**Kick-off: six-axis arc welding robot with torch and hose mast**

A state railway's wagon works and its frame suppliers weld wagon frames by hand and cannot fill the posts. They are buying robots jointly by tender. We plan for 300 a year. Controller, power source and positioner are separate lots.

- Reach: 2,010 mm from the first axis to the wrist centre. Payload: 10 kg, its centre 100 mm in front of the tool face.
- Speed: at least 160°/s on the three main axes and 440°/s on the three wrist axes.
- Repeatability: ±0.2 mm. After a torch change the wire tip must return without re-teaching.
- The wrist must pass between frame members 150 mm apart.
- Tool face to ISO 9409-1-50-4-M6. The torch is a liquid-cooled 550 A type with a 44 mm body and a 36 mm hose. Wire comes on 15 kg spools.
- The base stands on a round floor plate of 600 mm. The mast stays under 2.7 m, below the crane. With the mast in place the robot still swings through 200°.
- Mass: 298 kg for robot, torch and loaded mast together.
- Two shifts a day among spatter and grinding dust, 5 to 40 °C, 400 V three-phase supply.
- ISO 10218-1 applies. One axis at a time can be freed without drive power.
- The works' own fitters change any motor, the wrist or the cables on site, with the robot standing.

The tender scores price heavily. We aim to sell at 45,000 euros, which leaves 30,000 for parts and labour.

We are a machine builder with a machining shop. Tooling for the whole product may cost 90,000 euros, and five people assemble it.

---

**What the arm has to hold**

1. **Worst pose: arm stretched level.** The links are 250 mm out to the shoulder, 630 mm to the elbow, and 1,111 mm along a forearm that lies 204 mm above the elbow axis. 250 + 630 + √(1,111² + 204²) = 2,010 mm. With estimated link masses the static torques are:
   - Shoulder: 9.81 × (10 × 1.97 + 1.7 × 1.8 + 14.6 × 1.38 + 42 × 0.65 + 39 × 0.3) ≈ 800 N m.
   - Elbow: 9.81 × (10 × 1.33 + 1.7 × 1.17 + 14.6 × 0.75) ≈ 260 N m.
   - Bend axis: 98 N × (0.105 + 0.100) m, and 1 N m for the tilting parts themselves, ≈ 21 N m.

**Where the hose goes**

2. **The torch hose stays outside the wrist.** Running it through the wrist would protect it. But a hollow strain-wave unit with a 36 mm bore, which a 36 mm hose would not even pass, is 147 mm across. That fills the 150 mm gap. With the hose outside, the wrist is 128 mm wide.

3. **A mast carries hose, feeder and spool.** A feeder on the elbow would add 7.5 kg there, and its heavy current leads would cross three joints. Instead a boom swings 90° each way on top of the mast, with a balancer at its tip. A spring brings it back: 80 N at the middle, 240 N at the stops.

**Links**

4. **The upper arm stands on one side only.** A fork would be stiffer, but its second leg would cover the openings through which motors 2 and 3 come out. The single arm is a hollow beam with walls of mostly 7 mm, and the cables climb inside it.

5. **The four large moving links are sand-cast A356, treated to T6.** Iron with the same walls weighs about 2.6 times as much. Welded steel boxes would need many fitted plates and still full machining. Die casting gives thinner walls, but one die for a housing this size would take most of the tooling money. Sand patterns suit 300 a year.

6. **The base is A356 too.** Ductile iron would hold the waist's stop pins with more in reserve, but the base would weigh 68 kg instead of 26 and bring the pieces alone to 323 kg, 8 % over the limit.
   - Stop socket: a full-speed hit puts 18 kN on the pin, 117.5 mm above a socket 100 mm deep. Its edge bears (18,000 / 100 + 6 × 18,000 × 167.5 / 100²) / 25 = 80 N/mm²; the metal yields at about 165.
   - Walls: even 5,000 N m of tilting moment gives only 5,000,000 / (π × 150² × 11) = 6.4 N/mm² in the 11 mm wall.

**Main axes: torque with a free bore**

7. **Hollow two-stage cycloidal reducers, with the motor beside the axis.** A motor on the axis is simpler but blocks the bore, and the cables would then loop outside in the spatter.
   - Waist and shoulder: the same 9.5 N m motor, 24:84 gears and 36.75:1 reducer. 9.5 × 128.6 = 1,222 N m before losses. I rate the axis at 950 N m; the reducer is good for 980.
   - Elbow: 4.2 × 126.5 = 531 N m before losses, rated 425; the reducer takes 490.
   - Speeds are 184, 184 and 177°/s. At 184°/s the motor turns at 30.7 × 128.6 = 3,950 rpm, under its limit of 4,000.

**Wrist axes: motors behind the elbow**

8. **Three equal 400 W motors sit under a rear hood.** Each weighs 1.65 kg. Two of them at the wrist would add 57 N m at the shoulder. Laid across it, a motor with its shaft is 150 mm long, which is the whole gap.

9. **Three concentric shafts lead forward.** The outer one drives the hollow roll reducer. Inside it run a 15.9 mm tube for bend and a 7.9 mm shaft for twist. The tube turns at 4,517 rpm. On two bearings 1.03 m apart it would whirl at about 1,700 rpm. A third bearing in the middle, held by a tube that reaches into the forearm, raises this to about 6,600 for the thinner rear half taken by itself (EI 265 N m², 0.75 kg/m with the inner shaft, span 0.517 m).

10. **Bevel gears and short belts in the two cheeks drive strain-wave cup sets at the joints.** Complete units are easier to fit but wider and dearer, so I buy the sets and build them into our own housings.
    - Bend: size 20, 25 N m rated against the 21 needed. At its rated torque alone the motor gives 1.27 × 50 = 63 N m, so the drive's torque limit stands at the gear set's 56 N m peak.
    - Twist: size 17, 16 N m rated, 34 peak, limited in the same way.
    - The bend cup is held by friction under eight M4 screws: 8 × 5.6 kN × 0.15 × 12 mm = 81 N m.

**Stops, brakes and the mast's shadow**

11. **Two 25 mm steel pins stop the waist.** The pin in the front socket alone would allow 171° each way, and the stretched arm would touch the mast from about 74°. So a second pin, in a side socket, ends the swing toward the mast at 53°. The software limits lie 1° before the pins. A hit at full speed bends a pin, which is then renewed; the arm runs on by 710 J / 18 kN = 39 mm at a radius of 205 mm, or 11°. The mast therefore stands 98° round from the base's front, which leaves 21° behind the pin. At 78° only 1° would be left, and the loaded mast could fall on someone. Shoulder and elbow have polyurethane buffers.

12. **Every motor has a brake with its own 24 V feed.** A small board in the base gives each feed a fuse and a suppressor, so one axis can be freed alone. This is done with a release box, a loose item that comes with every robot. It plugs into the signal socket on the base and has a 24 V battery, a switch that picks one axis and a button that must be held. A freed arm sinks, so the brake closes again as soon as the button is let go.

**Cables**

13. **One harness runs from two sockets on the base through the bores of reducers 1, 2 and 3.** It takes joint motion as twist. At the waist 400 mm of loose wires turn 111° each way from mid travel, or 278° a metre. Nothing electric runs through the forearm.

**Torch mounting**

14. **A 14 mm laminate disc keeps welding current out of the bearings.** A bought collision mount follows. The bracket sits on it by a round dowel and a diamond pin, 38 mm apart. A shoulder and a 5 mm key fix the torch in a slit clamp.

**Making**

- Ten sand castings, machined and painted. They need draft and even walls, and 3 mm of stock on most machined faces.
- Wrist housings and torch bracket: milled 6061-T6, which needs no tooling.
- Shafts, hubs and carriers: turned, or for the two longest shafts sawn from tube and rod. The steel shafts' bearing seats are ground.
- Mast and brackets: standard pipe, bar and laser-cut plate, mostly welded.
- One small rubber mould, for the tyres of the inner shaft's bearings.
- Bought: motors, reducers, gear sets, bevel gears, belts, bearings, seals, connectors, torch, collision mount, feeder, spool case, balancer, pipe clamps and the release box.

**Assembly**

1. Set the two stop pins in the base. Fit drives 1 and 2 to the carousel, lower it onto the base and screw it from below.
2. Bolt on the upper arm.
3. Build the elbow with drive 3 and the roll drive on the bench, and bolt it on. Add the forearm.
4. Build the wrist on the bench and slide it in with its two long shafts.
5. Fit the rear pulleys, belts and motors of axes 5 and 6.
6. Pull in the harness with each joint at mid travel; close the covers.
7. Fit the torch, raise the mast, hang the hose and zero each axis at its gauge holes.

**Service**

- Motor 1 lifts out of the open well; 2 and 3 leave through side covers, 4 to 6 through the rear hood. The arm is propped first.
- The wrist is held by four M6 screws. It draws out forward once hood, motor plate, the inner shaft's tail bearing and the two rear pulleys are off.
- The harness is changed in one piece.

**Check against the brief**

- Reach 2,010 mm: met.
- Payload 10 kg: met on static torque. The shoulder is tightest, about 800 of 950 N m; the bend axis needs 21 of 25 N m. Acceleration with full payload: to be tested.
- Speed: met, 177°/s against 160 at the slowest main axis and 497°/s against 440 at the slowest wrist axis, whose motor then turns at 82.8 × 68.2 = 5,650 of 6,000 rpm.
- Repeatability and return of the wire tip: to be tested.
- 150 mm gap: met with the cheeks facing the members, 128 mm. A full roll inside the gap is not possible, since the wrist's corners sweep about 156 mm.
- Tool face: met, four M6 on a 50 mm circle, a 31.5 mm recess and a 6 mm dowel.
- Torch and wire: met, with a 44 mm clamp bore, a hanger for the 36 mm hose and a case for a 15 kg spool.
- Floor plate 600 mm: met, 524 mm over the sockets, without mating plugs.
- Mast under 2.7 m: met, 2.44 m.
- Swing 200°: met for the arm, about 220°, with a hard stop at both ends. Not met yet for the hose, whose way through the whole swing is not worked out.
- Mass 298 kg: not shown yet. The sum of the pieces is about 281 kg, which leaves 17 kg for hoses, cables and grease; these have still to be weighed.
- Spatter, dust, temperature and two-shift duty: to be tested. Covers, lip seals and sleeves are provided.
- 400 V supply: met, all six motors are 400 V types.
- ISO 10218-1: to be tested, with a full-speed hit on both waist stops. Freeing single axes: met, with the release box.
- Service on site: met by layout; times to be tested.
- Cost: not costed. Parts and labour against 30,000 euros, tooling against 90,000, and the hours five people need for 300 a year have to be worked out before release. Sand patterns, bare gear sets, one drive for axes 1 and 2 and one motor for axes 4 to 6 serve it.

Weak spots that stay open: the harness twists by about 500° a metre each way at the elbow, and no torsion rating of its encoder cables is shown for that. Their maker must confirm one, or the loose stretch must grow. Bent over backwards, the arm can reach the mast inside its travel, and no stop prevents it. The controller, a separate lot, needs safety-rated limits there; the buyer has to be asked for them.

One more I do not accept: the hose may not follow the arm through the whole swing. Its length between hanger and torch, and its path as the boom turns, have to be worked out before release. The model does not have this yet: it lays the hose only for work in front of the robot.

design.py (build123d, millimetres) builds the pieces and their assembly, and ends with product, the parts list, where each made piece names the folder of its shop programs. Its other words: bodies: what moves as one, the first standing still; joins: how the copies of a body hold; joints: a tree, each at 0 in the pose drawn; stops: copies that meet at the end of a range; couples: gears, screws, belts and cables; springs: their two ends; cables: drawn only; order: each copy with the way it comes from, and how far; show: about six seconds of the product at work; stands: false if it is held, hung or bolted down; mounted: what a wall, door or bench holds; yearly: how many are made in a year; spec: the ratings, loads, sizes and flows of such a product; drives: what moves each axis; tools: tool points with their payload; harnesses: wires and cables with their ends, holds and runs, cut to length; tolerances: datums, sizes and fits that matter, by piece. Part 1 of 6:

FILE: design.py
"""Six-axis arc welding robot: 2010 mm to the wrist centre, 10 kg, with torch and hose mast."""
import math
from functools import cache
from typing import NamedTuple

from build123d import *


# ---------------------------------------------------------------- axes
WAIST_FACE = 280  # top of the base
SHOULDER_OUT, SHOULDER_UP = 250, 640
ARM_LENGTH = 630
ARM_FACE = 138  # from the robot's middle plane to the upper arm's two flanges
ELBOW_RISE = 204  # from axis 3 to axis 4
FOREARM_REACH = 1111  # along axis 4 to the wrist centre
FLANGE_OUT = 105  # from the wrist centre to the tool flange
POSE = {"waist": 30, "shoulder": -9, "elbow": 49, "roll": 100, "bend": 25, "twist": 20}
TRAVEL = {"waist": (-170, 52), "shoulder": (-90, 135), "elbow": (-210, 80), "roll": (-179, 179), "bend": (-135, 135), "twist": (-300, 300)}

# ---------------------------------------------------------------- shop standards
DRAFT = math.tan(math.radians(1.5))
STOCK = 3  # machining stock on castings
PRESS, SLIP = 0.02, 0.04  # on the diameter: how tight a bearing ring sits, how loose a pilot
JOURNAL = 0.006  # a shaft's oversize in a bearing, k5
BACKLASH = 0.02  # taken off each spur tooth, in modules
LARGE_BORE_PLAY = 0.12  # on seats over 100, which are milled and not bored
PITCH = {3: 0.5, 4: 0.7, 5: 0.8, 6: 1, 8: 1.25, 10: 1.5, 12: 1.75}
TAP_DRILL = {3: 2.5, 4: 3.3, 5: 4.2, 6: 5, 8: 6.8, 10: 8.5, 12: 10.2}
CLEAR = {3: 3.4, 4: 4.5, 5: 5.5, 6: 6.6, 8: 9, 10: 11, 12: 13.5}
CAP_HEAD = {3: (5.5, 2.5), 4: (7, 3), 5: (8.5, 4), 6: (10, 5), 8: (13, 6), 10: (16, 8), 12: (18, 10)}  # ISO 4762: head, key
BUTTON_HEAD = {3: (5.7, 1.65, 2), 4: (7.6, 2.2, 2.5), 5: (9.5, 2.75, 3)}  # ISO 7380: head, height, key
WASHERS = {4: (4.3, 9, 0.8), 6: (6.4, 12, 1.6), 10: (10.5, 20, 2), 12: (13, 24, 2.5)}  # ISO 7089, 300 HV
DRILL_POINT = math.tan(math.radians(20))
UP = (Align.CENTER, Align.CENTER, Align.MIN)
SIDE = Plane.XZ  # a link's side view; its normal points to the robot's right
FRONT = Plane.YZ  # a link's cross-section; its normal points forward


# ================================================================ sketching and feature helpers
def tangents(circles, inset=0.0):
    """An outline is a taut band round circles (x, y, r), counterclockwise; r < 0 is a hollow. Gives each arc as (centre, r, first angle, last angle)."""
    normals = []
    for (x0, y0, r0), (x1, y1, r1) in zip(circles, [*circles[1:], circles[0]]):
        normals.append(math.atan2(y1 - y0, x1 - x0) - math.acos((r0 - r1) / math.hypot(x1 - x0, y1 - y0)))
    arcs = []
    for k, (x, y, r) in enumerate(circles):
        first = normals[k - 1]
        turn = (normals[k] - first) % math.tau if r > 0 else -((first - normals[k]) % math.tau)
        radius = max(r - inset, min(r, 1)) if r > 0 else r - inset
        back = (radius - r + inset) / math.cos(turn / 2) if radius != r - inset else 0
        arcs.append(((x - back * math.cos(first + turn / 2), y - back * math.sin(first + turn / 2)), radius, first, first + turn))
    return arcs


def inset(circles, by):
    return [(*centre, r) for centre, r, _, _ in tangents(circles, by)] if len(circles) > 1 else [(*circles[0][:2], circles[0][2] - by)]


def outline(circles, z=0.0):
    """The face inside the band, at height z."""
    if len(circles) == 1:
        return Face(Wire.make_circle(circles[0][2], Plane((*circles[0][:2], z), x_dir=(1, 0, 0))))
    arcs = [[(x + r * math.cos(t), y + r * math.sin(t), z) for t in (a, (a + b) / 2, b)] for (x, y), r, a, b in tangents(circles)]
    edges = [e for arc, after in zip(arcs, [*arcs[1:], arcs[0]]) for e in (Edge.make_three_point_arc(*arc), Edge.make_line(arc[2], after[0]))]
    return Face(Wire(edges))


def rect(x0, x1, y0, y1, r):
    return [(x0 + r, y0 + r, r), (x1 - r, y0 + r, r), (x1 - r, y1 - r, r), (x0 + r, y1 - r, r)]


def disc(d, x=0, y=0):
    return [(x, y, d / 2)]


def polar(r, angle, about=(0, 0)):
    return about[0] + r * math.cos(math.radians(angle)), about[1] + r * math.sin(math.radians(angle))


def bolt_circle(d, count, start=0, about=(0, 0)):
    return [polar(d / 2, start + 360 * k / count, about) for k in range(count)]


def sector(first, last, r=3):
    """An outline between two straight sides, each (angle, inner radius, outer radius, how far it is set back from its ray)."""
    return [(*polar(back + r, angle + 90 * side, polar(radius, angle)), r) for side, (angle, r0, r1, back) in ((1, first), (-1, last)) for radius in (r0 + r, r1 - r)[::side]]


def prism(circles, z0, z1, on=Plane.XY):
    return on * Solid.extrude(outline(circles, z0), (0, 0, z1 - z0))


def block(x0, x1, y0, y1, z0, z1):
    return Solid.make_box(x1 - x0, y1 - y0, z1 - z0, Plane((x0, y0, z0), x_dir=(1, 0, 0)))


def lofted(levels, low=0, high=0, on=Plane.XY):
    """A body through outlines (circles, z), its lowest and highest edges rounded."""
    body = Solid.make_loft([outline(*level).outer_wire() for level in levels], ruled=True)
    for radius, z in ((low, levels[0][1]), (high, levels[-1][1])):
        if radius:
            body = body.fillet(radius, [e for e in body.edges() if abs((e @ 0.5).Z - z) < 1e-6])
    return on * body


def slab(circles, z0, parting, z1, low=0, high=0, on=Plane.XY):
    """A cast body that has the outline at the parting and draft toward both ends."""
    return lofted([(inset(circles, DRAFT * abs(z - parting)), z) for z in sorted({z0, z1, min(max(parting, z0), z1)})], low, high, on)


def turned(profile, on=Plane.XY):
    """A body of revolution from its half section (r, z); a third number chamfers that corner."""
    return on * Solid.revolve(Face(Wire.make_polygon([(r, 0, z) for r, z in chamfered(profile)])), 360, Axis.Z)


def chamfered(profile):
    points = []
    for k, (r, z, *size) in enumerate(profile):
        for other in (profile[k - 1], profile[(k + 1) % len(profile)]) if size else ():
            share = size[0] / math.dist((r, z), other[:2])
            points.append((r + (other[0] - r) * share, z + (other[1] - z) * share))
        points += [] if size else [(r, z)]
    return points


def ring(bore, d, z0, z1, on=Plane.XY, edge=0):
    broken = (edge,) * bool(edge)
    return turned([(bore / 2, z0), (d / 2, z0, *broken), (d / 2, z1, *broken), (bore / 2, z1)], on)


def blended(body, other, radius):
    """Two cast bodies as one, with a fillet where they meet."""
    whole = body.fuse(other)
    skins = body.shell(), other.shell()
    return whole.fillet(radius, [e for e in whole.edges() if all(skin.distance_to(e @ 0.5) < 1e-3 for skin in skins)])


def behind(plane, depth=0.0):
    """The plane that looks the other way, so far under this one; its x stays, its y turns round."""
    return Plane(plane.origin - plane.z_dir * depth, x_dir=plane.x_dir, z_dir=-plane.z_dir)


def shifted(plane, x=0.0, y=0.0, z=0.0, turn=0.0):
    return Plane(plane.location * Pos(x, y, z) * Rot(0, 0, turn))


class Holes(NamedTuple):
    """A pattern of like holes in a face. kind: drilled, tapped, reamed or flat (a counterbore); through: depth is the wall's thickness."""
    name: str
    on: Plane
    at: list
    d: float
    depth: float
    kind: str = "drilled"
    through: bool = False
    above: float = 0  # metal that stands above the face
    spare: float = 1.5  # how much deeper than a reamer its drill goes

    @property
    def drilled(self):
        """Diameter and depth of the drill."""
        if self.kind == "tapped":
            return TAP_DRILL[self.d], self.depth + (0.5 if self.through else min(3 * PITCH[self.d], 3.5))
        if self.kind == "reamed":
            return round(self.d - (0.2 if self.d < 13 else 0.5), 1), self.depth + self.spare
        return self.d, self.depth + 0.5 * self.through

    def cutters(self):
        core, deep = self.drilled
        tip = [(core / 2, -deep), (0, -deep - (self.kind != "flat") * DRILL_POINT * core / 2)]
        wall = [(self.d / 2, -self.depth), (core / 2, -self.depth)] if core != self.d else []
        tool = turned([(0, self.above + 0.5), (self.d / 2, self.above + 0.5), *wall, *tip])
        return [place * tool for place in self.places()]

    def from_behind(self):
        """The same through holes, drilled from the wall's other side."""
        return self._replace(on=behind(self.on, self.depth), at=[(x, -y) for x, y in self.at])

    def slip_fit(self, on, depth, through=False):
        """The holes in the mating piece that slide onto the dowels in these."""
        return Holes("dowel hole", on, self.at, self.d + 0.02, depth + 0.5 * through, "reamed", through)

    def places(self, up=0.0):
        return [self.on.location * Pos(x, y, up) for x, y in self.at]

    def threads(self):
        return [{"male": False, "d": self.d, "pitch": PITCH[self.d], "from": list(a.position), "to": list(b.position)} for a, b in zip(self.places(), self.places(-self.depth))]


class Seat(NamedTuple):
    """A milled face, bore or pocket from top down to floor, as heights over its plane. free: what is open there before; lead: chamfer at the top."""
    name: str
    on: Plane
    shape: list
    top: float
    floor: float
    free: list = None
    lead: float = 0
    fit: bool = False

    def cutters(self):
        if not self.lead:
            return [prism(self.shape, self.floor, self.top + 0.5, self.on)]
        (x, y, r), = self.shape
        return [turned([(0, self.floor), (r, self.floor), (r, self.top - self.lead), (r + self.lead, self.top), (0, self.top)], shifted(self.on, x, y))]


def seat_for(d):
    return d + LARGE_BORE_PLAY * (d > 100)


def machine(*features):
    """Cuts seats and holes from the part that is being built."""
    add([cutter for feature in features for cutter in feature.cutters()], mode=Mode.SUBTRACT, clean=False)


def spur_face(module, teeth):
    """Involute teeth of 20 degrees with their backlash; one tooth points along x."""
    pitch = module * teeth / 2
    base, tip, root = pitch * math.cos(math.radians(20)), pitch + module, pitch - 1.25 * module
    involute = lambda r: math.tan(a := math.acos(min(base / r, 1))) - a
    half = lambda r: math.degrees((math.pi / 2 - BACKLASH) / teeth + involute(pitch) - involute(r))
    low, step, edges = max(base, root), 360 / teeth, []
    for k in range(teeth):
        for side in (-1, 1):
            flank = [polar(r, k * step + side * half(r)) for r in (low, (low + tip) / 2, tip)]
            edges.append(Edge.make_three_point_arc(*flank))
            if low > root:
                edges.append(Edge.make_line(polar(root, k * step + side * half(root)), flank[0]))
        edges.append(Edge.make_line(polar(tip, k * step - half(tip)), polar(tip, k * step + half(tip))))
        edges.append(Edge.make_line(polar(root, k * step + half(root)), polar(root, (k + 1) * step - half(root))))
    return Face(Wire(edges))


def radial(z, r, turn=0):
    """The plane of a set screw that lies along x, or is turned from there."""
    return Plane((*polar(r, turn), z), x_dir=(*polar(1, turn + 90), 0), z_dir=(*polar(1, turn), 0))


def gauge_hole(at, out):
    """One lies on each side of every joint; a gauge with two pins enters both only at the axis's zero"""
    return Holes("zero gauge", Plane(at, z_dir=out), [(0, 0)], 4, 5, "reamed", above=1, spare=0.1)


# ================================================================ servo motors
class Servo(NamedTuple):
    """Flange on z = 0, shaft upward, key toward +y."""
    name: str
    side: float
    pilot: float
    circle: float
    screw: int
    flange: float
    length: float
    shaft: float
    reach: float
    key: float

    def bolts(self, about=(0, 0)):
        return bolt_circle(self.circle, 4, 45, about)

    def sockets(self):
        """Mouths of the power socket and the encoder socket."""
        if self.side < 100:
            return [(0, self.side / 2 + 1, z - self.length) for z in (38, 12)]
        return [(x, -22, -self.length - 13) for x in (-14, 14)]


SERVO_130 = Servo("Main motor", 130, 110, 145, 8, 14, 180, 22, 38, 6)
SERVO_100 = Servo("Elbow motor", 100, 95, 115, 6, 12, 145, 16, 38, 5)
SERVO_60 = Servo("Wrist motor", 60, 50, 70, 5, 7, 120, 14, 30, 5)
SHAFT_SHOULDER, SEALED_PILOT, KEY_LENGTH = 4, 5, 10
MOTOR_SCREWS = {8: (25, 13), 6: (20, 9.5)}  # length, and depth of the thread, which stays clear of the grease room
KEY_OUT, KEYWAY_OUT = {3: 1.2, 4: 1.5, 5: 2, 6: 2.5}, {3: 1.4, 4: 1.8, 5: 2.3, 6: 2.8}  # DIN 6885, by the key's width: how far key and keyway stand out from the shaft


@cache
def make_motor_case(m):
    half, cap = m.side / 2, 24
    with BuildPart() as case:
        with BuildSketch():
            RectangleRounded(m.side, m.side, 0.1 * m.side)
            with Locations(*m.bolts()):
                Circle(CLEAR[m.screw] / 2, mode=Mode.SUBTRACT)
        extrude(amount=-m.flange)
        with BuildSketch(Plane.XY.offset(-m.flange)):  # stator and brake
            RegularPolygon(half - 0.5, 8, major_radius=False, rotation=22.5)
        extrude(amount=m.flange + cap - m.length)
        add(ring(0, 0.86 * m.side, -m.length, cap + 3 - m.length, edge=2))  # encoder cap
        add(ring(0, m.pilot - SLIP, -1, 3, edge=0.5))
        if m.side < 100:
            add(block(-9, 9, half - 10, half + 1, 3 - m.length, 47 - m.length))
        else:
            add(prism(rect(-28, 28, -42, -22, 3), -m.length - 26, 3 - m.length))
            add(ring(m.pilot / 2, m.pilot - SLIP, 1, SEALED_PILOT, edge=0.5))
        add(ring(0, m.shaft + 4.2, -0.6 * m.length, 4), mode=Mode.SUBTRACT)
    return case.part


@cache
def make_motor_shaft(m):
    with BuildPart() as shaft:
        add(turned([(0, 0.5 - 0.6 * m.length), (m.shaft / 2 + 2, 0.5 - 0.6 * m.length), (m.shaft / 2 + 2, SHAFT_SHOULDER), (m.shaft / 2, SHAFT_SHOULDER), (m.shaft / 2, m.reach, 0.6), (0, m.reach)]))
        add(block(-m.key / 2 + 0.01, m.key / 2 - 0.01, m.shaft / 4, m.shaft / 2 + KEY_OUT[m.key], SHAFT_SHOULDER + 3, m.reach - 2))
        machine(shaft_end_hole(m))
    return shaft.part


def shaft_end_hole(m):
    return Holes("shaft end", Plane.XY.offset(m.reach), [(0, 0)], 5, 13, "tapped")


def keyway(key, bore):
    return block(-key / 2, key / 2, 0, bore / 2 + KEYWAY_OUT[key], -10, 60)


def key_outline(key):
    return [(0, side * (KEY_LENGTH - key) / 2, key / 2) for side in (-1, 1)]


def key_seat(key, shaft, z):
    """For a parallel key whose middle lies at z, toward +y."""
    return Seat("key seat", radial(z, shaft / 2, 90), key_outline(key), 0.1, KEY_OUT[key] - key)


# ================================================================ drives of axes 1 to 3
MAIN_MODULE, MAIN_FACE = 2, 15
HOUSING_GAP = 2  # between a housing and the link on its reducer
CASE_FLANGE = 24  # from a reducer's output face down to the flange of its case
GEAR_STOP, GEAR_END_PLAY = 31, 0.3  # from there down to the shoulder of the reducer's own bearing, into which the centre gear slides; that bearing is drawn as a bore
BEARINGS = {"685": (5, 11, 5), "MR117": (7, 11, 3), "687": (7, 14, 5), "607": (7, 19, 6), "688": (8, 16, 5), "688 2RS": (8, 16, 5), "3901": (12, 24, 10), "6902": (15, 28, 7), "6002": (15, 32, 9),
            "6806": (30, 42, 7), "RB3010": (30, 55, 10), "6807": (35, 47, 7), "6812": (60, 78, 10), "6812 2RS": (60, 78, 10), "6816": (80, 100, 10)}
SHAFT_SEALS = {"Main": (60, 75, 8), "Elbow": (48, 62, 8), "Tube": (15.875, 28.575, 6.35), "Cross": (10, 16, 4), "Flange": (37, 47, 4)}  # shaft, seat, width
O_RING, O_RING_CHAMFER, SQUEEZE = 2, 2.7, 0.2


class Drive(NamedTuple):
    """A hollow two-stage cycloidal reducer with its motor. The output face is z = 0, all else lies below; the motor stands toward +x."""
    name: str
    d: float
    body: float
    output: float
    length: float
    seat: float
    case_circle: float
    case_count: int
    output_circle: float
    output_screw: int
    spigot: float  # of the cable tube, which centres the link
    bearing: str  # carries the centre gear's outer end in the casting
    teeth: int
    pinion: int
    ratio: float
    motor_face: float
    motor: Servo
    pinion_corner: float = 0  # rounds the floor of the pinion's cored room, where two of the case's screw holes end close under it

    @property
    def offset(self):
        return MAIN_MODULE * (self.teeth + self.pinion) / 2

    @property
    def room(self):
        return self.length + MAIN_FACE + 6

    @property
    def hub(self):
        return BEARINGS[self.bearing][0]

    @property
    def seal_floor(self):
        return self.room + BEARINGS[self.bearing][2] + 1 + SHAFT_SEALS[self.name][2]

    @property
    def bore(self):
        return self.spigot - 6

    def dowel_hole(self, on):
        return Holes("dowel", on, [(10 - self.output / 2, 0)], 8, 11, "reamed")

    def case_bolts(self):
        return bolt_circle(self.case_circle, self.case_count, 180 / self.case_count)

    def output_bolts(self):
        return [polar(self.output_circle / 2, post + beside) for post in (60, 180, 300) for beside in (-22, 0, 22)]

    def output_holes(self):
        return Holes("output", Plane.XY, self.output_bolts(), self.output_screw, 23, "tapped")

    def steps(self):
        """The stepped bore of the housing: name, diameter, depth, lead-in."""
        (_, race, width), (tube, seal, _) = BEARINGS[self.bearing], SHAFT_SEALS[self.name]
        return [("flange room", self.d + 2, self.seat, 1), ("reducer seat", self.body, self.length + 1.5, O_RING_CHAMFER), ("gear room", MAIN_MODULE * self.teeth + 10, self.room, 0),
                ("bearing seat", race, self.room + width, 1), ("relief", race - 7, self.room + width + 1, 0), ("seal seat", seal, self.seal_floor, 1), ("cable way", tube + 3, self.motor_face + STOCK + 1, 0)]

    @property
    def pinion_room(self):
        return MAIN_MODULE * self.pinion + 10


SIZE_100 = Drive("Main", 250, 210, 196, 72, 48, 230, 12, 142, 12, 70, "6816", 84, 24, 36.75, 114, SERVO_130, 6)
SIZE_50 = Drive("Elbow", 222, 182, 170, 68, 48, 202, 8, 118, 10, 56, "6812", 70, 18, 32.54, 110, SERVO_100)


class Mount(NamedTuple):
    """Where a drive lies in its casting, and how motor and cable bracket are turned."""
    drive: Drive
    on: Plane
    face: float
    motor_turn: float
    bracket_turn: float
    grease_turns: tuple  # of the nipple and the outlet
    bracket_shift: tuple = (0, 0)  # brings the clip onto the axis

    @property
    def back(self):
        return behind(self.on, self.drive.motor_face)

    @property
    def motor(self):
        return shifted(self.back, self.drive.offset, turn=self.motor_turn)

    @property
    def bracket(self):
        return shifted(shifted(self.back, turn=self.bracket_turn), *self.bracket_shift)

    def case_holes(self):
        return Holes("reducer screws", self.on.offset(-self.drive.seat), self.drive.case_bolts(), 10, 18.5, "tapped")

    def motor_holes(self):
        m = self.drive.motor
        return Holes("motor screws", self.motor, m.bolts(), m.screw, MOTOR_SCREWS[m.screw][1], "tapped")

    def grease_holes(self):
        v = self.drive
        return [Holes(name, self.back, [polar(v.hub / 2 + 22, turn)], d, v.motor_face - v.room, "tapped", True) for name, d, turn in zip(("grease inlet", "grease outlet"), (6, 8), self.grease_turns)]

    def boss(self):
        """The metal round the reducer, the gears and under the motor."""
        v, half = self.drive, self.drive.motor.side / 2 + 6
        r, wall = v.d / 2 + 9, -v.motor_face - STOCK
        pot = turned([(0, 0), (r, 0), (r, -v.seat - 10), (r - 6, -v.length - 9), (103, -v.length - 9), (100, wall), (0, wall)], self.on)
        return pot.fuse(prism(rect(-half, half, -half, half, 18), -v.motor_face + v.room, STOCK, self.motor), prism(disc(v.pinion_room + 12), v.length - 8 - v.motor_face, 0, self.motor))

    def core(self):
        v, profile, top = self.drive, [(0, 12)], 12
        for _, d, depth, _ in v.steps():
            floor = STOCK - depth if depth < v.motor_face else -depth
            profile += [(d / 2 - STOCK, top), (d / 2 - STOCK, floor)]
            top = floor
        room = prism(disc(v.pinion_room), v.length - v.motor_face, STOCK + 2)
        if v.pinion_corner:
            room = room.fillet(v.pinion_corner, room.edges().group_by(Axis.Z)[0])
        return turned([*profile, (0, top)], self.on).fuse(self.motor * room)

    def features(self):
        v, top, half = self.drive, HOUSING_GAP, max(self.drive.motor.side / 2 + 2, self.drive.motor.pilot / 2 + 6.5)
        seats = [Seat("joint face", self.on, disc(self.face), 8, -top, disc(v.d - 6))]
        for (name, d, depth, lead), (_, next_d, _, _) in zip(v.steps(), v.steps()[1:] + v.steps()[-1:]):
            seats.append(Seat(name, self.on, disc(seat_for(d) if "seat" in name else d), -top, -depth, disc(next_d - 2 * STOCK), lead, "seat" in name))
            top = depth
        return [*seats, self.case_holes(),
                Seat("motor face", self.motor, rect(-half, half, -half, half, 10), STOCK + 1, 0),
                Seat("motor pilot", self.motor, disc(seat_for(v.motor.pilot)), 0, -SEALED_PILOT - 0.5, None, O_RING_CHAMFER, True),
                *[Seat(port.name + " face", self.back, disc(18, *port.at[0]), STOCK + 1, 0) for port in self.grease_holes()], self.motor_holes(), *self.grease_holes(), *bracket_seat(self.bracket)]


def main_bearing(v, play):
    """The reducer's pair of angular-contact bearings, as one collar on the output that runs in the case"""
    return ring(v.output - 2, v.output + 6 + 2 * play, 10 - v.length - play, -16 + play)


@cache
def make_reducer_case(v):
    with BuildPart() as case:
        add(turned([(v.output / 2 + 0.1, -6), (v.body / 2, -6, 1), (v.body / 2, -CASE_FLANGE), (v.d / 2, -CASE_FLANGE, 1), (v.d / 2, -v.seat, 1), ((v.body - SLIP) / 2, -v.seat),
                    ((v.body - SLIP) / 2, -v.length, 1), (v.output / 2 + 0.1, -v.length)]))
        add(main_bearing(v, 0.1), mode=Mode.SUBTRACT)
        with Locations(*v.case_bolts()):
            Hole(CLEAR[10] / 2)
    return case.part


@cache
def make_reducer_output(v):
    with BuildPart() as carrier:
        add(turned([(v.spigot / 2 + 4, 0, 0.5), (v.output / 2, 0, 1), (v.output / 2, -v.length, 1), (v.hub / 2 + 0.1, -v.length, 1), (v.hub / 2 + 0.1, -GEAR_STOP),
                    (v.bore / 2, -GEAR_STOP), (v.bore / 2, -3, 0.8), (v.spigot / 2 + 4, -3)]))
        add(main_bearing(v, 0))
        machine(v.output_holes(), v.dowel_hole(Plane.XY), Holes("crankshaft caps", Plane.XY, bolt_circle(v.output_circle, 3), 0.17 * v.output, 2, "flat"))
    return carrier.part


@cache
def make_centre_gear(v):
    """Comes with its reducer as a part of its own. It stands on the anvil by its inner end while the outer bearing is pressed on."""
    with BuildPart() as gear:
        with BuildSketch(Plane.XY.offset(-v.length - 4)):
            add(spur_face(MAIN_MODULE, v.teeth))
        extrude(amount=MAIN_FACE, dir=(0, 0, -1))
        add(ring(0, v.hub + PRESS, -v.room - BEARINGS[v.bearing][2], -GEAR_STOP - GEAR_END_PLAY, edge=1))
        add(ring(0, v.hub + 5, -v.room, -v.length - 5))  # shoulder for the outer bearing
        Hole(v.spigot / 2 - 2)
    return gear.part


def pinion_profile(v):
    top, bore = v.motor_face - v.length - 3, v.motor.shaft / 2
    tip, hub, step = MAIN_MODULE * (v.pinion + 2) / 2, bore + 6, top - MAIN_FACE - 1
    return [(bore, SHAFT_SHOULDER, 0.5), (hub, SHAFT_SHOULDER, 0.5), (hub, step), (tip, step), (tip, top, 0.8), (bore, top, 0.5)]


def pinion_set_hole(v):
    return Holes("set screw", radial(SHAFT_SHOULDER + 5.5, v.motor.shaft / 2 + 6), [(0, 0)], 5, 7, "tapped", True)


def toothed(module, teeth):
    return Solid.extrude(Pos(0, 0, -60) * spur_face(module, teeth), (0, 0, 120))


@cache
def make_pinion(v):
    with BuildPart() as pinion:
        add(turned(pinion_profile(v)))
        add(toothed(MAIN_MODULE, v.pinion), mode=Mode.INTERSECT)
        add(keyway(v.motor.key, v.motor.shaft), mode=Mode.SUBTRACT)
        machine(pinion_set_hole(v))
    return pinion.part


def make_main_pinion():
    return make_pinion(SIZE_100)


def make_elbow_pinion():
    return make_pinion(SIZE_50)


def cable_tube_profile(v):
    """Keeps the harness off the spinning centre gear; its collar is caught between reducer and link, with 0.04 of play in both."""
    r, tube, land, end = v.spigot / 2, SHAFT_SEALS[v.name][0] / 2, v.bore / 2 - 0.05, -v.motor_face - STOCK - 2
    return [(tube - 3, end, 1), (tube, end, 1.2), (tube, -14), (land, -14, 0.5), (land, -3), (r + 3.98, -3, 0.3), (r + 3.98, 0), (r - 0.02, 0), (r - 0.02, 6, 0.8), (tube - 3, 6, 3)]


def cable_tube_groove(v):
    """An O-ring here and the lip seal at the far end close the grease room toward the harness: diameter, from, to."""
    return v.bore - 2 * O_RING * (1 - SQUEEZE), -10, -7.35


def cut_groove(d, z0, z1):
    add(ring(d, d + 10, z0, z1), mode=Mode.SUBTRACT)


def make_cable_tube(v):
    with BuildPart() as tube:
        add(turned(cable_tube_profile(v)))
        cut_groove(*cable_tube_groove(v))
    return tube.part


def make_main_cable_tube():
    return make_cable_tube(SIZE_100)


def make_elbow_cable_tube():
    return make_cable_tube(SIZE_50)


class Hub(NamedTuple):
    """A link's flange on a reducer's output: its plane looks into the link."""
    drive: Drive
    on: Plane
    face: float
    wall: float
    screw: float  # length
    washers: bool = False  # under the heads, on aluminium

    def bolt_holes(self):
        return Holes("output screws", self.on.offset(self.wall), self.drive.output_bolts(), CLEAR[self.drive.output_screw], self.wall, through=True)

    def dowel_hole(self):
        return self.drive.dowel_hole(behind(self.on))

    def core(self):
        return prism(disc(self.drive.spigot - 2 * STOCK), -8, self.wall + 8, self.on)

    def features(self):
        v, out = self.drive, behind(self.on)
        head = WASHERS[v.output_screw][1] if self.washers else CAP_HEAD[v.output_screw][0]
        return [Seat("flange face", out, disc(self.face), STOCK + 1, 0, disc(v.spigot - 8)),
                Seat("centring bore", out, disc(v.spigot), 0, -self.wall - STOCK - 1, disc(v.spigot - 2 * STOCK), 1, True), self.dowel_hole(),
                self.bolt_holes()._replace(name="spot faces", d=head + 2, depth=0, kind="flat", through=False, above=STOCK + 1), self.bolt_holes().from_behind()]


# ---------------------------------------------------------------- cable bracket: holds a clip on a joint's axis
BRACKET_SHEET, BRACKET_BEND = 3.04, 3.2
BRACKET_X, BRACKET_FACE, BRACKET_TOE = (56, 80), -12, -52
BRACKET_HEIGHTS, BRACKET_FLAG, BRACKET_TIP = {"Cable bracket": 166, "Deck bracket": 110}, 24, -6  # tall, for a long stretch of harness to twist
BRACKET_FEET = [(68, -30), (68, -44)]


def bracket_clip(height):
    return Holes("clip screw", Plane((15, BRACKET_FACE, height - BRACKET_FLAG / 2), x_dir=(1, 0, 0), z_dir=(0, 1, 0)), [(0, 0)], CLEAR[5], BRACKET_SHEET, through=True)


def bracket_seat(on):
    return [Seat("bracket face", on, rect(BRACKET_X[0] - 3, BRACKET_X[1] + 3, BRACKET_TOE - 3, BRACKET_FACE + 3, 8.5), STOCK + 1, 0), Holes("bracket screws", on, BRACKET_FEET, 5, 8.5, "tapped")]


@cache
def make_bracket(name):
    back, height = BRACKET_FACE - BRACKET_SHEET, BRACKET_HEIGHTS[name]
    with BuildPart() as bracket:
        with BuildSketch(FRONT.offset(BRACKET_X[0])) as angle:
            Polygon((BRACKET_TOE, 0), (BRACKET_FACE, 0), (BRACKET_FACE, height), (back, height), (back, BRACKET_SHEET), (BRACKET_TOE, BRACKET_SHEET), align=None)
            fillet(angle.vertices().sort_by_distance((BRACKET_FACE, 0, 0))[0], BRACKET_BEND + BRACKET_SHEET)
            fillet(angle.vertices().sort_by_distance((back, BRACKET_SHEET, 0))[0], BRACKET_BEND)
        extrude(amount=BRACKET_X[1] - BRACKET_X[0])
        add(block(BRACKET_TIP, BRACKET_X[0], back, BRACKET_FACE, height - BRACKET_FLAG, height))
        machine(bracket_clip(height), Holes("feet", Plane.XY.offset(BRACKET_SHEET), BRACKET_FEET, CLEAR[5], BRACKET_SHEET, through=True))
    return bracket.part


def make_cable_bracket():
    return make_bracket("Cable bracket")


def make_deck_bracket():
    return make_bracket("Deck bracket")


# ---------------------------------------------------------------- guard over the waist's cable tube
# It keeps spatter and dust out, and turns with the carousel and the deck's clip: the wires twist below it, in the open bore of the cable tube, and stand still in its grommet.
GUARD_D, GUARD_WALL, GUARD_LENGTH, GUARD_SHEET, GUARD_EAR, GROMMET_BORE = 69.85, 1.6, 68, 3.04, 55, 22
GUARD_FOOT = [(0, -GUARD_EAR, 7), (0, 0, 39), (0, GUARD_EAR, 7), (0, 0, 39)]
GUARD_SCREWS = [(0, -GUARD_EAR), (0, GUARD_EAR)]


def make_guard_foot():
    return make_flat(GUARD_FOOT, GUARD_SHEET, (SHAFT_SEALS["Main"][0] + 4, [(0, 0)]), (CLEAR[5], GUARD_SCREWS))


def make_guard_tube():
    return make_pipe(GUARD_D, GUARD_WALL, GUARD_LENGTH)


def make_tube_grommet():
    """Slit, to go round the harness."""
    seat, rim, lip = GUARD_D / 2 - GUARD_WALL + 0.2, GUARD_D / 2 + 2, GROMMET_BORE / 2
    with BuildPart() as grommet:
        add(turned([(seat - 3, -12), (seat, -12, 1), (seat, 0), (rim, 0), (rim, 3), (lip + 1.5, 14), (lip, 14), (lip, 12.5), (seat - 3, 3)]))
    return grommet.part


# ================================================================ base
FOOT_D, FOOT_T, ANCHOR_CIRCLE = 500, 26, 440
BASE_LOW_R, BASE_TOP_R, BASE_WALL, TERMINAL_BOX_HALF, TERMINAL_BOX_TOP = 178, 148, 11, 108, 212
BASE_HUB = Hub(SIZE_100, Plane((0, 0, WAIST_FACE), x_dir=(1, 0, 0), z_dir=(0, 0, -1)), 2 * BASE_TOP_R + 10, 22, 40, True)
BASE_BRACKET = shifted(BASE_HUB.on, z=BASE_HUB.wall, turn=26)
PANEL = Plane((-215, 0, 122), x_dir=(0, -1, 0), z_dir=(-1, 0, 0))
PANEL_SIZE, PANEL_WINDOW, PANEL_SHEET = (196, 160), rect(-80, 80, -62, 62, 10), 6.35
PANEL_LAND, PANEL_SUNK = rect(-116, 116, -84, 100, 9), 9
PANEL_HOLES = Holes("plate screws", PANEL, [(x, y) for x in (-89, 0, 89) for y in (-71, 71)], 5, 11, "tapped")
ANCHORS = Holes("anchors", Plane.XY.offset(FOOT_T - 2), bolt_circle(ANCHOR_CIRCLE, 4, 45), 22, FOOT_T - 2, through=True)
ANCHOR_FACES = [Seat("anchor face", ANCHORS.on, disc(42, *at), 4, 0) for at in ANCHORS.at]
# The carousel's lug meets the front stop pin at 171, and the one in the side socket toward the mast at 53. From full speed (710 J) a pin bends by some 20 degrees under 18 kN,
# keeps 15 of its 19 of overlap with the lug, and is then renewed. The edge of its socket bears 80 MPa, half of what the casting yields at.
STOP_SOCKET_R, STOP_SOCKET_TURNS, STOP_SOCKET_TOP, STOP_BOSS = 205, (0, 118, -118), 170, (211, 0, 36)
STOP_PIN_D, STOP_PIN_BAR, STOP_PIN_IN, STOP_PIN_OUT, STOP_SLEEVE_D, STOP_SLEEVE_LENGTH = 25, 25.4, 100, 127, 34.925, 45
STOP_SOCKETS = Holes("stop sockets", Plane.XY.offset(STOP_SOCKET_TOP), [polar(STOP_SOCKET_R, turn) for turn in STOP_SOCKET_TURNS], STOP_PIN_D, STOP_PIN_IN, "flat")
STOP_SCREW_UP, STOP_SCREW_FACE = 105, 245  # a set screw keeps the pin from riding up
STOP_SCREWS = [Holes("stop screw", radial(STOP_SCREW_UP, STOP_SCREW_FACE, turn), [(0, 0)], 8, STOP_SCREW_FACE + 1 - STOP_SOCKET_R - STOP_PIN_D / 2, "tapped", True) for turn in STOP_SOCKET_TURNS]
STOP_PIN_PROFILE = [(0, -STOP_PIN_IN), (STOP_PIN_D / 2 - 0.05, -STOP_PIN_IN, 1), (STOP_PIN_D / 2 - 0.05, 0), (STOP_PIN_BAR / 2, 2), (STOP_PIN_BAR / 2, STOP_PIN_OUT, 1), (0, STOP_PIN_OUT)]
BASE_GAUGE = gauge_hole((0, -BASE_TOP_R - 1, WAIST_FACE - 10), (0, -1, 0))
BASE_FEATURES = [Seat("foot", behind(Plane.XY), disc(FOOT_D + 8), STOCK + 1, 0, disc(2 * (BASE_LOW_R - BASE_WALL))), *BASE_HUB.features(), *bracket_seat(BASE_BRACKET),
                 *ANCHOR_FACES, ANCHORS.from_behind(), STOP_SOCKETS, Seat("plate face", PANEL, PANEL_LAND, PANEL_SUNK, 0), PANEL_HOLES]


@cache
def base_skin():
    with BuildPart() as skin:
        with BuildSketch(Plane.XZ) as half:
            Polygon((0, -STOCK), (FOOT_D / 2, -STOCK), (FOOT_D / 2 - 1.5, FOOT_T), (BASE_LOW_R, FOOT_T), (BASE_TOP_R, WAIST_FACE + STOCK), (0, WAIST_FACE + STOCK), align=None)
            fillet(half.vertices().group_by(Axis.Y)[1], 6)
        revolve(axis=Axis.Z)
        add(slab(rect(PANEL.origin.X - PANEL_SUNK, -100, -TERMINAL_BOX_HALF, TERMINAL_BOX_HALF, 10), 10, 0, TERMINAL_BOX_TOP, high=4))  # terminal box
        rib = lofted([(rect(140, 240, -9, 9, 5), 20), (rect(135, 160, -6, 6, 5), 150)])
        add([Rot(0, 0, turn) * rib for turn in (-63, -27, 27, 63)])
        buttress = slab([(130, 0, 37), STOP_BOSS], 20, 20, STOP_SOCKET_TOP, high=4)
        add([Rot(0, 0, turn) * buttress for turn in STOP_SOCKET_TURNS])
    return skin.solid()


@cache
def base_hollow():
    ceiling = WAIST_FACE - BASE_HUB.wall - STOCK
    room = lofted([(disc(2 * (BASE_LOW_R - BASE_WALL) + 8), -8), (disc(2 * (BASE_TOP_R - BASE_WALL) + 6), ceiling)], high=12)
    niche = slab([(120, 0, 27), (STOP_SOCKET_R, 0, 26)], FOOT_T, FOOT_T, STOP_SOCKET_TOP - STOP_PIN_IN - 10, 6, 10)
    under_box = slab(rect(-196, -100, -84, 84, 14), -8, -8, 42, high=10)
    return room.fuse(prism(PANEL_WINDOW, -120, 14, PANEL), under_box, BASE_HUB.core(), *[Rot(0, 0, turn) * niche for turn in STOP_SOCKET_TURNS])


def make_base():
    with BuildPart() as base:
        add(base_skin())
        add(base_hollow(), mode=Mode.SUBTRACT)
        machine(*BASE_FEATURES, BASE_GAUGE, *STOP_SCREWS)
    return base.part


def make_stop_pin():
    with BuildPart() as pin:
        add(turned(STOP_PIN_PROFILE))
    return pin.part


def make_stop_sleeve():
    return make_ring(STOP_PIN_D, STOP_SLEEVE_D, STOP_SLEEVE_LENGTH)


SOCKETS = [(-58, 0), (58, 0)]  # size 16 B: cut-out 86 x 35, screws 103 x 32; a hand fits between the hoods' levers
SOCKET_SCREWS = [(x, y) for x in (-16, 16) for y in (-51.5, 51.5)]
SOCKET_CUTOUT = rect(-17.5, 17.5, -43, 43, 3)
SOCKET_HOLES = Holes("socket screws", Plane.XY.offset(PANEL_SHEET), [(x + u, y + v) for x, y in SOCKETS for u, v in SOCKET_SCREWS], 4, PANEL_SHEET, "tapped", True)
BOARD_SIZE, BOARD_T, BOARD_AT, BOARD_LIFT = (50, 70), 1.6, (0, 16), 10
BOARD_HOLES = [(x, y) for x in (-20, 20) for y in (-30, 30)]
STANDOFF_HOLES = Holes("standoffs", behind(Plane.XY), [(BOARD_AT[0] + x, -BOARD_AT[1] + y) for x, y in BOARD_HOLES], 3, PANEL_SHEET, "tapped", True)
EARTH_HOLE = Holes("earth stud", behind(Plane.XY), [(18, 33)], 5, PANEL_SHEET, "tapped", True)
EARTH_BAR_ON, EARTH_BAR, EARTH_BAR_T, EARTH_BAR_PITCH = shifted(behind(Plane.XY), 0, 54), rect(-57, 57, -4.5, 4.5, 0.5), 9, 9
EARTH_BAR_HOLES = Holes("earth bar screws", EARTH_BAR_ON, [(-52, 0), (52, 0)], 4, PANEL_SHEET, "tapped", True)
EARTH_TERMINALS = Holes("terminals", EARTH_BAR_ON.offset(EARTH_BAR_T), [(EARTH_BAR_PITCH * (k - 4.5), 0) for k in range(10)], 4.3, EARTH_BAR_T, through=True)
CONNECTOR_PLATE_HOLES = [Holes("screw holes", SOCKET_HOLES.on, PANEL_HOLES.at, CLEAR[5], PANEL_SHEET, through=True), SOCKET_HOLES, STANDOFF_HOLES, EARTH_HOLE, EARTH_BAR_HOLES]


def make_connector_plate():
    with BuildPart() as plate:
        with BuildSketch():
            RectangleRounded(*PANEL_SIZE, 8)
            with Locations(*SOCKETS):
                add(outline(SOCKET_CUTOUT), mode=Mode.SUBTRACT)
        extrude(amount=PANEL_SHEET)
        machine(*CONNECTOR_PLATE_HOLES)
    return plate.part


def make_earth_bar():
    with BuildPart() as bar:
        add(prism(EARTH_BAR, 0, EARTH_BAR_T, EARTH_BAR_ON))
        add([place * Rot(90, 0, 0) * ring(0, 6, 4, 7.5, edge=0.6) for place in EARTH_TERMINALS.places(-EARTH_BAR_T / 2)])  # heads of the terminal screws
        machine(EARTH_TERMINALS, clearance(EARTH_BAR_HOLES, EARTH_BAR_T))
    return bar.part


def make_brake_board():
    with BuildPart() as board:
        with BuildSketch():
            Rectangle(*BOARD_SIZE)
            with Locations(*BOARD_HOLES):
                Circle(1.6, mode=Mode.SUBTRACT)
        extrude(amount=BOARD_T)
    return board.part


@cache
def make_socket():
    with BuildPart() as socket:
        with BuildSketch():
            RectangleRounded(43, 113, 4)
            with Locations(*SOCKET_SCREWS):
                Circle(CLEAR[4] / 2, mode=Mode.SUBTRACT)
        extrude(amount=4)
        add([prism(rect(-20, 20, -46, 46, 5), 4, 29), prism(inset(SOCKET_CUTOUT, 0.5), -16, 0)])
        add(prism(inset(SOCKET_CUTOUT, 1), 14, 30), mode=Mode.SUBTRACT)
        with Locations(*[(x, y, 18) for x in (-20.5, 20.5) for y in (-28, 28)]):  # latch pins
            Cylinder(2.5, 4, rotation=(0, 90, 0))
    return socket.part


# ================================================================ carousel
DRUM_R, DRUM_BAND, CAROUSEL_HALF, CAROUSEL_EDGE, CAROUSEL_WALL = 171, 84, 120, 22, 9
CAROUSEL_SIDE = [(-182, 340, 40), (90, 360, 60), (SHOULDER_OUT, SHOULDER_UP, DRUM_R), (79, 411, 252), (-192, 455, 30)]
SKIRT = [(0, WAIST_FACE - 7), (BASE_TOP_R, WAIST_FACE - 7), (BASE_TOP_R, 326, 5), (130, 342), (112, 372), (0, 372)]
CAROUSEL_WINDOW = [(3, 464, 5), (19, 543, 4), (-142, 452, 3)]
LEVELLING_PAD, PAD_LEFT, PAD_RIGHT = rect(175, 328, 770, 816, 5), 55, 20
PAD_CORE = rect(184, 319, 760, 807, 6)  # keeps the wall even under the pad
WELL_FRONT = 66
WELL = rect(-206, WELL_FRONT, -96, 96, 16)  # motor 1 stands in it, between the two struts
WAIST_MOUNT = Mount(SIZE_100, Plane((0, 0, WAIST_FACE), x_dir=(-1, 0, 0), z_dir=(0, 0, -1)), 2 * BASE_TOP_R + 8, 0, -90, (108, -70), (3, -1.3))
SHOULDER_MOUNT = Mount(SIZE_100, Plane((SHOULDER_OUT, ARM_FACE, SHOULDER_UP), x_dir=(-1, 0, -1), z_dir=(0, 1, 0)), 420, 0, 180, (-100, 95))
DECK = WAIST_FACE + SIZE_100.motor_face + STOCK
COVER_LAND, COVER_FLANGE, COVER_WALL = 17, 7, 4.5
WAIST_LUG, WAIST_LUG_HALF = [(-221, WAIST_FACE + 2, 4), (-186, WAIST_FACE + 2, 4), (-174, WAIST_FACE - 3, -8), (-144, WAIST_FACE + 9, 4), (-144, 331, 4), (-221, 331, 4)], 14
CAROUSEL_GAUGES = [gauge_hole((0, -BASE_TOP_R, WAIST_FACE + 10), (0, -1, 0)), gauge_hole((SHOULDER_OUT + DRUM_R - 2.5, 90, SHOULDER_UP), (1, 0, 0))]
BUFFER_T, BUFFER_GRIP, OVERRUN = 17.462, 9, 2

class Stop(NamedTuple):
    """Two polyurethane buffers against a lug on the upper arm's inner face. They meet lugs on the next link just beyond the controller's range.
    Angles count from the upright toward the front, with the joint at zero"""
    joint: str
    x: float  # of the joint, along the arm
    r: float
    width: float
    length: float
    faces: tuple
    wall: float  # of the arm under the buffers' screws, at its thickest

    @property
    def on(self):
        return shifted(Plane.XY, self.x, 0, ARM_FACE + HOUSING_GAP)

    def side(self, angle, back=0):
        return angle, self.r, self.r + self.width, back

    def lug(self):
        return slab(sector(*[self.side(face, self.length) for face in self.faces]), -BUFFER_T - STOCK, 0, 2, on=self.on)

    def lug_face(self):
        return Seat("stop lug", behind(self.on), inset(sector(*[self.side(-face, self.length) for face in reversed(self.faces)]), -6), BUFFER_T + STOCK + 1, BUFFER_T)

    def seats(self):
        return [shifted(behind(shifted(self.on, turn=face)), self.r + self.width / 2, side * self.length / 2, turn=90 + 90 * side) for face, side in zip(self.faces, (-1, 1))]

    def screws(self):
        return [(side * self.width / 4, 9 - self.length / 2) for side in (-1, 1)]

    def threads(self):
        return [Holes("buffer screws", seat, self.screws(), 5, self.wall, "tapped", True) for seat in self.seats()]

    def buffer_holes(self):
        top = Plane.XY.offset(BUFFER_T)
        return [Holes("counterbores", top, self.screws(), 9.5, BUFFER_T - BUFFER_GRIP, "flat"), Holes("screw holes", top, self.screws(), CLEAR[5], BUFFER_T, through=True)]

    def meets(self, sense):
        """Where the buffers' faces lie on the next link at the two ends; sense: -1 if that link is the one that turns."""
        low, high = sorted(sense * end for end in TRAVEL[self.joint])
        return self.faces[0] + low - OVERRUN, self.faces[1] + high + OVERRUN


SHOULDER_STOP, ELBOW_STOP = Stop("shoulder", 0, 153, 50.8, 50, (-36, 36), 14), Stop("elbow", ARM_LENGTH, 124, 31.75, 36, (136, 186), 17)
ARM_STOPS = SHOULDER_STOP, ELBOW_STOP
UPRIGHT = Plane((0, 0, 0), x_dir=(0, 0, 1), z_dir=(0, 1, 0))  # a link's left side; x points up, y forward


def make_buffer(stop):
    with BuildPart() as buffer:
        Box(stop.width, stop.length, BUFFER_T, align=UP)
        machine(*stop.buffer_holes())
    return buffer.part


def make_shoulder_buffer():
    return make_buffer(SHOULDER_STOP)


def make_elbow_buffer():
    return make_buffer(ELBOW_STOP)


class Hatch(NamedTuple):
    """An opening over a motor on the robot's right, with its domed cover"""
    on: Plane
    shape: list
    screws: int
    height: float
    crown: float

    def holes(self):
        rim = outline(inset(self.shape, -10)).outer_wire()
        return Holes("cover screws", self.on, [(round((p := rim @ (k / self.screws)).X), round(p.Y)) for k in range(self.screws)], 5, 10.5, "tapped")

    def land(self):
        return slab(inset(self.shape, -COVER_LAND - 0.5), -16, -16, STOCK, on=self.on)

    def features(self):
        return [Seat("cover face", self.on, inset(self.shape, -COVER_LAND - 4), STOCK + 1, 0, self.shape), self.holes()]

    def cover_skin(self):
        return blended(slab(inset(self.shape, -COVER_LAND), -STOCK, -STOCK, COVER_FLANGE + 2, high=2), slab(inset(self.shape, -2), 0, 0, self.height, high=self.crown), 2.5)

    def cover_hollow(self):
        return slab(inset(self.shape, COVER_WALL - 2), -STOCK - 1, -STOCK - 1, self.height - COVER_WALL, high=self.crown - COVER_WALL)

    def cover_features(self):
        screws, mirrored = self.holes().at, [(x, -y, r) for x, y, r in reversed(self.shape)]
        return [Seat("flange", behind(Plane.XY), inset(mirrored, -COVER_LAND - 8), STOCK + 1, 0, inset(mirrored, 4)), Holes("spot faces", Plane.XY.offset(COVER_FLANGE), screws, 11, 0, "flat", above=2),
                Holes("screw holes", behind(Plane.XY), [(x, -y) for x, y in screws], CLEAR[5], COVER_FLANGE, through=True)]


DRUM_HATCH = Hatch(SIDE.offset(CAROUSEL_HALF + 1), [(174, 564, 100), (SHOULDER_OUT, SHOULDER_UP, 110)], 8, 74, 40)
LEFT_CHEEK = Plane((0, CAROUSEL_HALF, 0), x_dir=(-1, 0, 0), z_dir=(0, 1, 0))
GUARD_HOLES = Holes("guard screws", WAIST_MOUNT.back, GUARD_SCREWS, 5, 8.5, "tapped")
ACCESSORY_HOLES = Holes("accessory threads", LEFT_CHEEK, [(35, 409), (132, 409)], 8, 13, "tapped", above=1)
CAROUSEL_FEATURES = [*DRUM_HATCH.features(), *SHOULDER_MOUNT.features(), *WAIST_MOUNT.features(), ACCESSORY_HOLES,
                     Seat("guard face", WAIST_MOUNT.back, rect(-43, 52, -73, 73, 9), STOCK + 1, 0), GUARD_HOLES]


@cache
def carousel_skin():
    with BuildPart() as skin:
        add(slab(CAROUSEL_SIDE, -CAROUSEL_HALF, 0, CAROUSEL_HALF, CAROUSEL_EDGE, CAROUSEL_EDGE, SIDE))
        add(turned([(0, -30), (160, -30), (139, 1), (0, 1)], SHOULDER_MOUNT.on))  # cone toward the upper arm
        add(slab(disc(2 * DRUM_R + 4, SHOULDER_OUT, SHOULDER_UP), -DRUM_BAND, 0, DRUM_BAND, 1.5, 1.5, SIDE))
        add(turned(SKIRT))
        add(slab(LEVELLING_PAD, -PAD_LEFT, 0, PAD_RIGHT, 2, 2, SIDE))
        add(DRUM_HATCH.land())
        add(slab(WAIST_LUG, -WAIST_LUG_HALF, 0, WAIST_LUG_HALF, on=SIDE))
        (rear, front), inner, outer = SHOULDER_STOP.meets(1), SHOULDER_STOP.r - 18, SHOULDER_STOP.r + SHOULDER_STOP.width
        for first in (front, rear - 18):  # stop lugs
            add(slab(sector((first, inner, outer, 0), (first + 18, inner, outer, 0)), 98, CAROUSEL_HALF, ARM_FACE + 1, on=shifted(UPRIGHT, SHOULDER_UP, SHOULDER_OUT)))
    return skin.solid()


@cache
def carousel_hollow():
    half = CAROUSEL_HALF - CAROUSEL_WALL
    with BuildPart() as hollow:
        add(slab(inset(CAROUSEL_SIDE, CAROUSEL_WALL), -half, 0, half, CAROUSEL_EDGE - CAROUSEL_WALL, CAROUSEL_EDGE - CAROUSEL_WALL, SIDE))
        add(slab(PAD_CORE, CAROUSEL_WALL - PAD_LEFT, 0, PAD_RIGHT - CAROUSEL_WALL, 3, 3, SIDE))
        add(block(-300, WELL_FRONT + CAROUSEL_WALL, -200, 200, DECK - 14, 900), mode=Mode.SUBTRACT)
        for metal in (WAIST_MOUNT.boss(), SHOULDER_MOUNT.boss(), DRUM_HATCH.land()):
            add(metal, mode=Mode.SUBTRACT)
        add(lofted([(WELL, DECK), (WELL, 740)], low=5))
        add(prism(CAROUSEL_WINDOW, -CAROUSEL_HALF - 5, CAROUSEL_HALF + 5, SIDE))
        add(prism(rect(-72, 18, 590, 676, 30), 45, 86, FRONT))  # harness way into the drum
        add([prism(DRUM_HATCH.shape, -20, 8, DRUM_HATCH.on), WAIST_MOUNT.core(), SHOULDER_MOUNT.core()])
    return hollow.part


def make_carousel():
    with BuildPart() as carousel:
        add(carousel_skin())
        add(carousel_hollow(), mode=Mode.SUBTRACT)
        machine(*CAROUSEL_FEATURES, *CAROUSEL_GAUGES)
    return carousel.part


def make_cover(hatch):
    with BuildPart() as cover:
        add(hatch.cover_skin())
        add(hatch.cover_hollow(), mode=Mode.SUBTRACT)
        machine(*hatch.cover_features())
    return cover.part


def make_drum_cover():
    return make_cover(DRUM_HATCH)


# ================================================================ upper arm: x from shoulder to elbow, z outward
ARM_SIDE = [(0, 0, 140), (520, -4109, -4000), (ARM_LENGTH, 0, 109), (520, 4109, -4000)]
ARM_PARTING, ARM_TOP, ARM_FLANK, ARM_WALL, CHANNEL_FLOOR = 150, 237, 84, 7, 223
ARM_PLAQUE = rect(257, 400, -45, 45, 14)
RIDGE_CORES = rect(246, 255, -48, 48, 4), rect(402, 419, -40, 40, 4)  # keep the wall even between the plaque and the channels
SHOULDER_HUB = Hub(SIZE_100, Plane((0, 0, ARM_FACE), x_dir=(1, 0, 0)), 280, 16, 35, True)
ELBOW_HUB = Hub(SIZE_50, Plane((ARM_LENGTH, 0, ARM_FACE), x_dir=(-1, 0, 0)), 220, 16, 35, True)
SEAL_GAP, SEAL_T = 3, 4.5  # a strip of sponge rubber is stuck round the rim of each cap and of the hood, and is squeezed by a third
CAP_TOP, CAP_FLANK, CAP_WALL, CAP_GAP, CAP_GRIP = 225, 72, 4.5, SEAL_GAP, 10
CAP_EDGE = (1, 2.75)  # inside the channel's outline: at the cap's foot and, with its draft, above its crown
CLIP_POST = 172
FLANGE_TAPER, FRAME_FLOOR, FRAME_BACK, FRAME_CORNER = 48, 203, 24, 45  # inside the arm's two ends


def cap_dome(under=0.0):
    """The surface that both caps are cut from, or the one so far under it."""
    return slab(inset(ARM_SIDE, 0.5 + under), ARM_PARTING - 5, ARM_PARTING, CAP_TOP - under, high=CAP_FLANK - under)


class ArmEnd(NamedTuple):
    """A sunk channel in the arm's outer face, which ends in a cap."""
    hub: Hub
    channel: list
    span: tuple  # of the cap, along the arm
    lug: tuple  # x and seat height of the middle screw
    posts: tuple  # x, y and seat height of the outer screws
    clip: tuple
    mouth: tuple  # x and y of the two pairs of arcs that bound the frame's opening

    def window(self, gap=0.0):
        """The opening in the arm, or what lies so far inside its edge."""
        foot, across, (low, high) = ARM_PARTING + gap, rect(*self.span, -200, 200, 5), (edge - CAP_GAP + gap for edge in CAP_EDGE)
        channel, span = (lofted([(inset(shape, low), foot), (inset(shape, high), ARM_TOP + 5)]) for shape in (self.channel, across))
        return channel & span

    def screws(self):
        (lug_x, lug_z), (x, y, z) = self.lug, self.posts
        return [([(lug_x, 0)], lug_z), ([(x, -y), (x, y)], z)]

    def cap_threads(self):
        return [Holes("cap screws", Plane.XY.offset(z - CAP_GRIP), at, 5, 12, "tapped") for at, z in self.screws()]

    def clip_hole(self):
        return Holes("clip screw", Plane.XY.offset(CLIP_POST), [self.clip], 5, 10, "tapped")

    def flange(self):
        """It runs out to both flanks at its full thickness, and tapers into the arm's inner wall"""
        r, thick, thin = self.hub.face / 2, self.hub.wall + STOCK, HOUSING_GAP + ARM_WALL
        section = Wire.make_polygon([(x, -r, z) for x, z in ((-r, 0), (r + FLANGE_TAPER, 0), (r + FLANGE_TAPER, thin), (r, thick), (-r, thick))])
        return self.hub.on * Solid.extrude(Face(section), (0, 2 * r, 0))

    def frame(self):
        """It lies under the cap's inner end, and leads the arm's torsion round the window's square corners"""
        (first, second), inward, half = self.mouth, self.hub.on.x_dir.X, self.hub.face / 2
        opening = [(x, side * y, FRAME_CORNER) for (x, y), side in ((first, -1), (second, -1), (second, 1), (first, 1))]
        ends = sorted((self.hub.on.origin.X - inward * FRAME_CORNER, self.span[inward > 0] + inward * FRAME_BACK))
        return block(*ends, -half, half, FRAME_FLOOR, CHANNEL_FLOOR).cut(prism(opening, FRAME_FLOOR, CHANNEL_FLOOR))

    def cap_room(self):
        """The window, less what stays of flange and frame, clear of the cap."""
        clear = cap_dome(CAP_WALL + CAP_GAP)
        return self.window().cut(self.flange() & clear, self.frame() & clear)

    def bosses(self):
        """Posts and lug inside the arm"""
        (lug_x, lug_z), (x, y, z), inward = self.lug, self.posts, self.hub.on.x_dir.X
        return [prism(disc(14, *self.clip), ARM_PARTING, CLIP_POST + 2), *[prism(disc(14, x, side * y), ARM_FACE + 4, z - CAP_GRIP + 2) for side in (-1, 1)],
                prism([(lug_x, 0, 7), (lug_x + 26 * inward, 0, 7)], lug_z - CAP_GRIP - 13, lug_z - CAP_GRIP - 1), prism(disc(13, lug_x), lug_z - CAP_GRIP - 5, lug_z - CAP_GRIP + 2),
                prism(disc(16, lug_x + 27 * inward), lug_z - CAP_GRIP - 13, CHANNEL_FLOOR - 2)]

    def features(self):
        threads = [*self.cap_threads(), self.clip_hole()]
        return [*self.hub.features(), *[Holes("post faces", h.on, h.at, 16, 0, "flat", above=STOCK) for h in threads], *threads]

    def cap_skin(self):
        return (cap_dome() & self.window(CAP_GAP)).solid()

    def cap_hollow(self):
        return cap_dome(CAP_WALL).cut(*[slab(disc(16, *p), z - CAP_GRIP - 2, CAP_TOP, CAP_TOP) for at, z in self.screws() for p in at])

    def cap_features(self):
        return [feature for at, z in self.screws() for feature in (
            Holes("boss faces", behind(Plane.XY.offset(z - CAP_GRIP)), [(x, -y) for x, y in at], 17, 0, "flat", above=2),
            Holes("counterbores", Plane.XY.offset(z), at, 10.5, 0, "flat", above=CAP_TOP - z), Holes("screw holes", Plane.XY.offset(z), at, CLEAR[5], CAP_GRIP, through=True))]


SHOULDER_END = ArmEnd(SHOULDER_HUB, [(-160, -119, 6), (229, -51, 6), (229, 51, 6), (-160, 119, 6)], (-200, 105), (88, 221), (-36, 83, 214), (66, 16), ((-75, 105), (54, 39)))
ELBOW_END = ArmEnd(ELBOW_HUB, [(436, -46, 6), (760, -79, 6), (760, 79, 6), (436, 46, 6)], (559, 800), (573, 221), (680, 57, 203), (586, -18), ((607, 21), (740, 78)))
ARM_ENDS = SHOULDER_END, ELBOW_END
ARM_EARTH = Holes("earth stud", Plane.XY.offset(CLIP_POST), [(82, -45)], 5, 10, "tapped")
UPPER_ARM_FEATURES = [*SHOULDER_END.features(), *ELBOW_END.features(), Holes("post faces", ARM_EARTH.on, ARM_EARTH.at, 16, 0, "flat", above=STOCK), ARM_EARTH,
                      *[feature for stop in ARM_STOPS for feature in (stop.lug_face(), *stop.threads())]]
ARM_GAUGES = [gauge_hole((x, side * r, ARM_PARTING - 2), (0, side, 0)) for (x, _, r), side in zip(ARM_SIDE[::2], (1, -1))]


@cache
def upper_arm_skin():
    with BuildPart() as skin:
        add(slab(ARM_SIDE, ARM_FACE + 2, ARM_PARTING, ARM_TOP, 8, ARM_FLANK))
        for end in ARM_ENDS:
            add(slab(disc(end.hub.face - 10), -STOCK, 9, 9, on=end.hub.on))
            add(lofted([(end.channel, CHANNEL_FLOOR), (inset(end.channel, -9), ARM_TOP + 2)]), mode=Mode.SUBTRACT)
        add([stop.lug() for stop in ARM_STOPS])
        add(lofted([(inset(ARM_PLAQUE, 2), ARM_TOP - 4), (inset(ARM_PLAQUE, -1), ARM_TOP + 2)]), mode=Mode.SUBTRACT)
    return skin.solid()
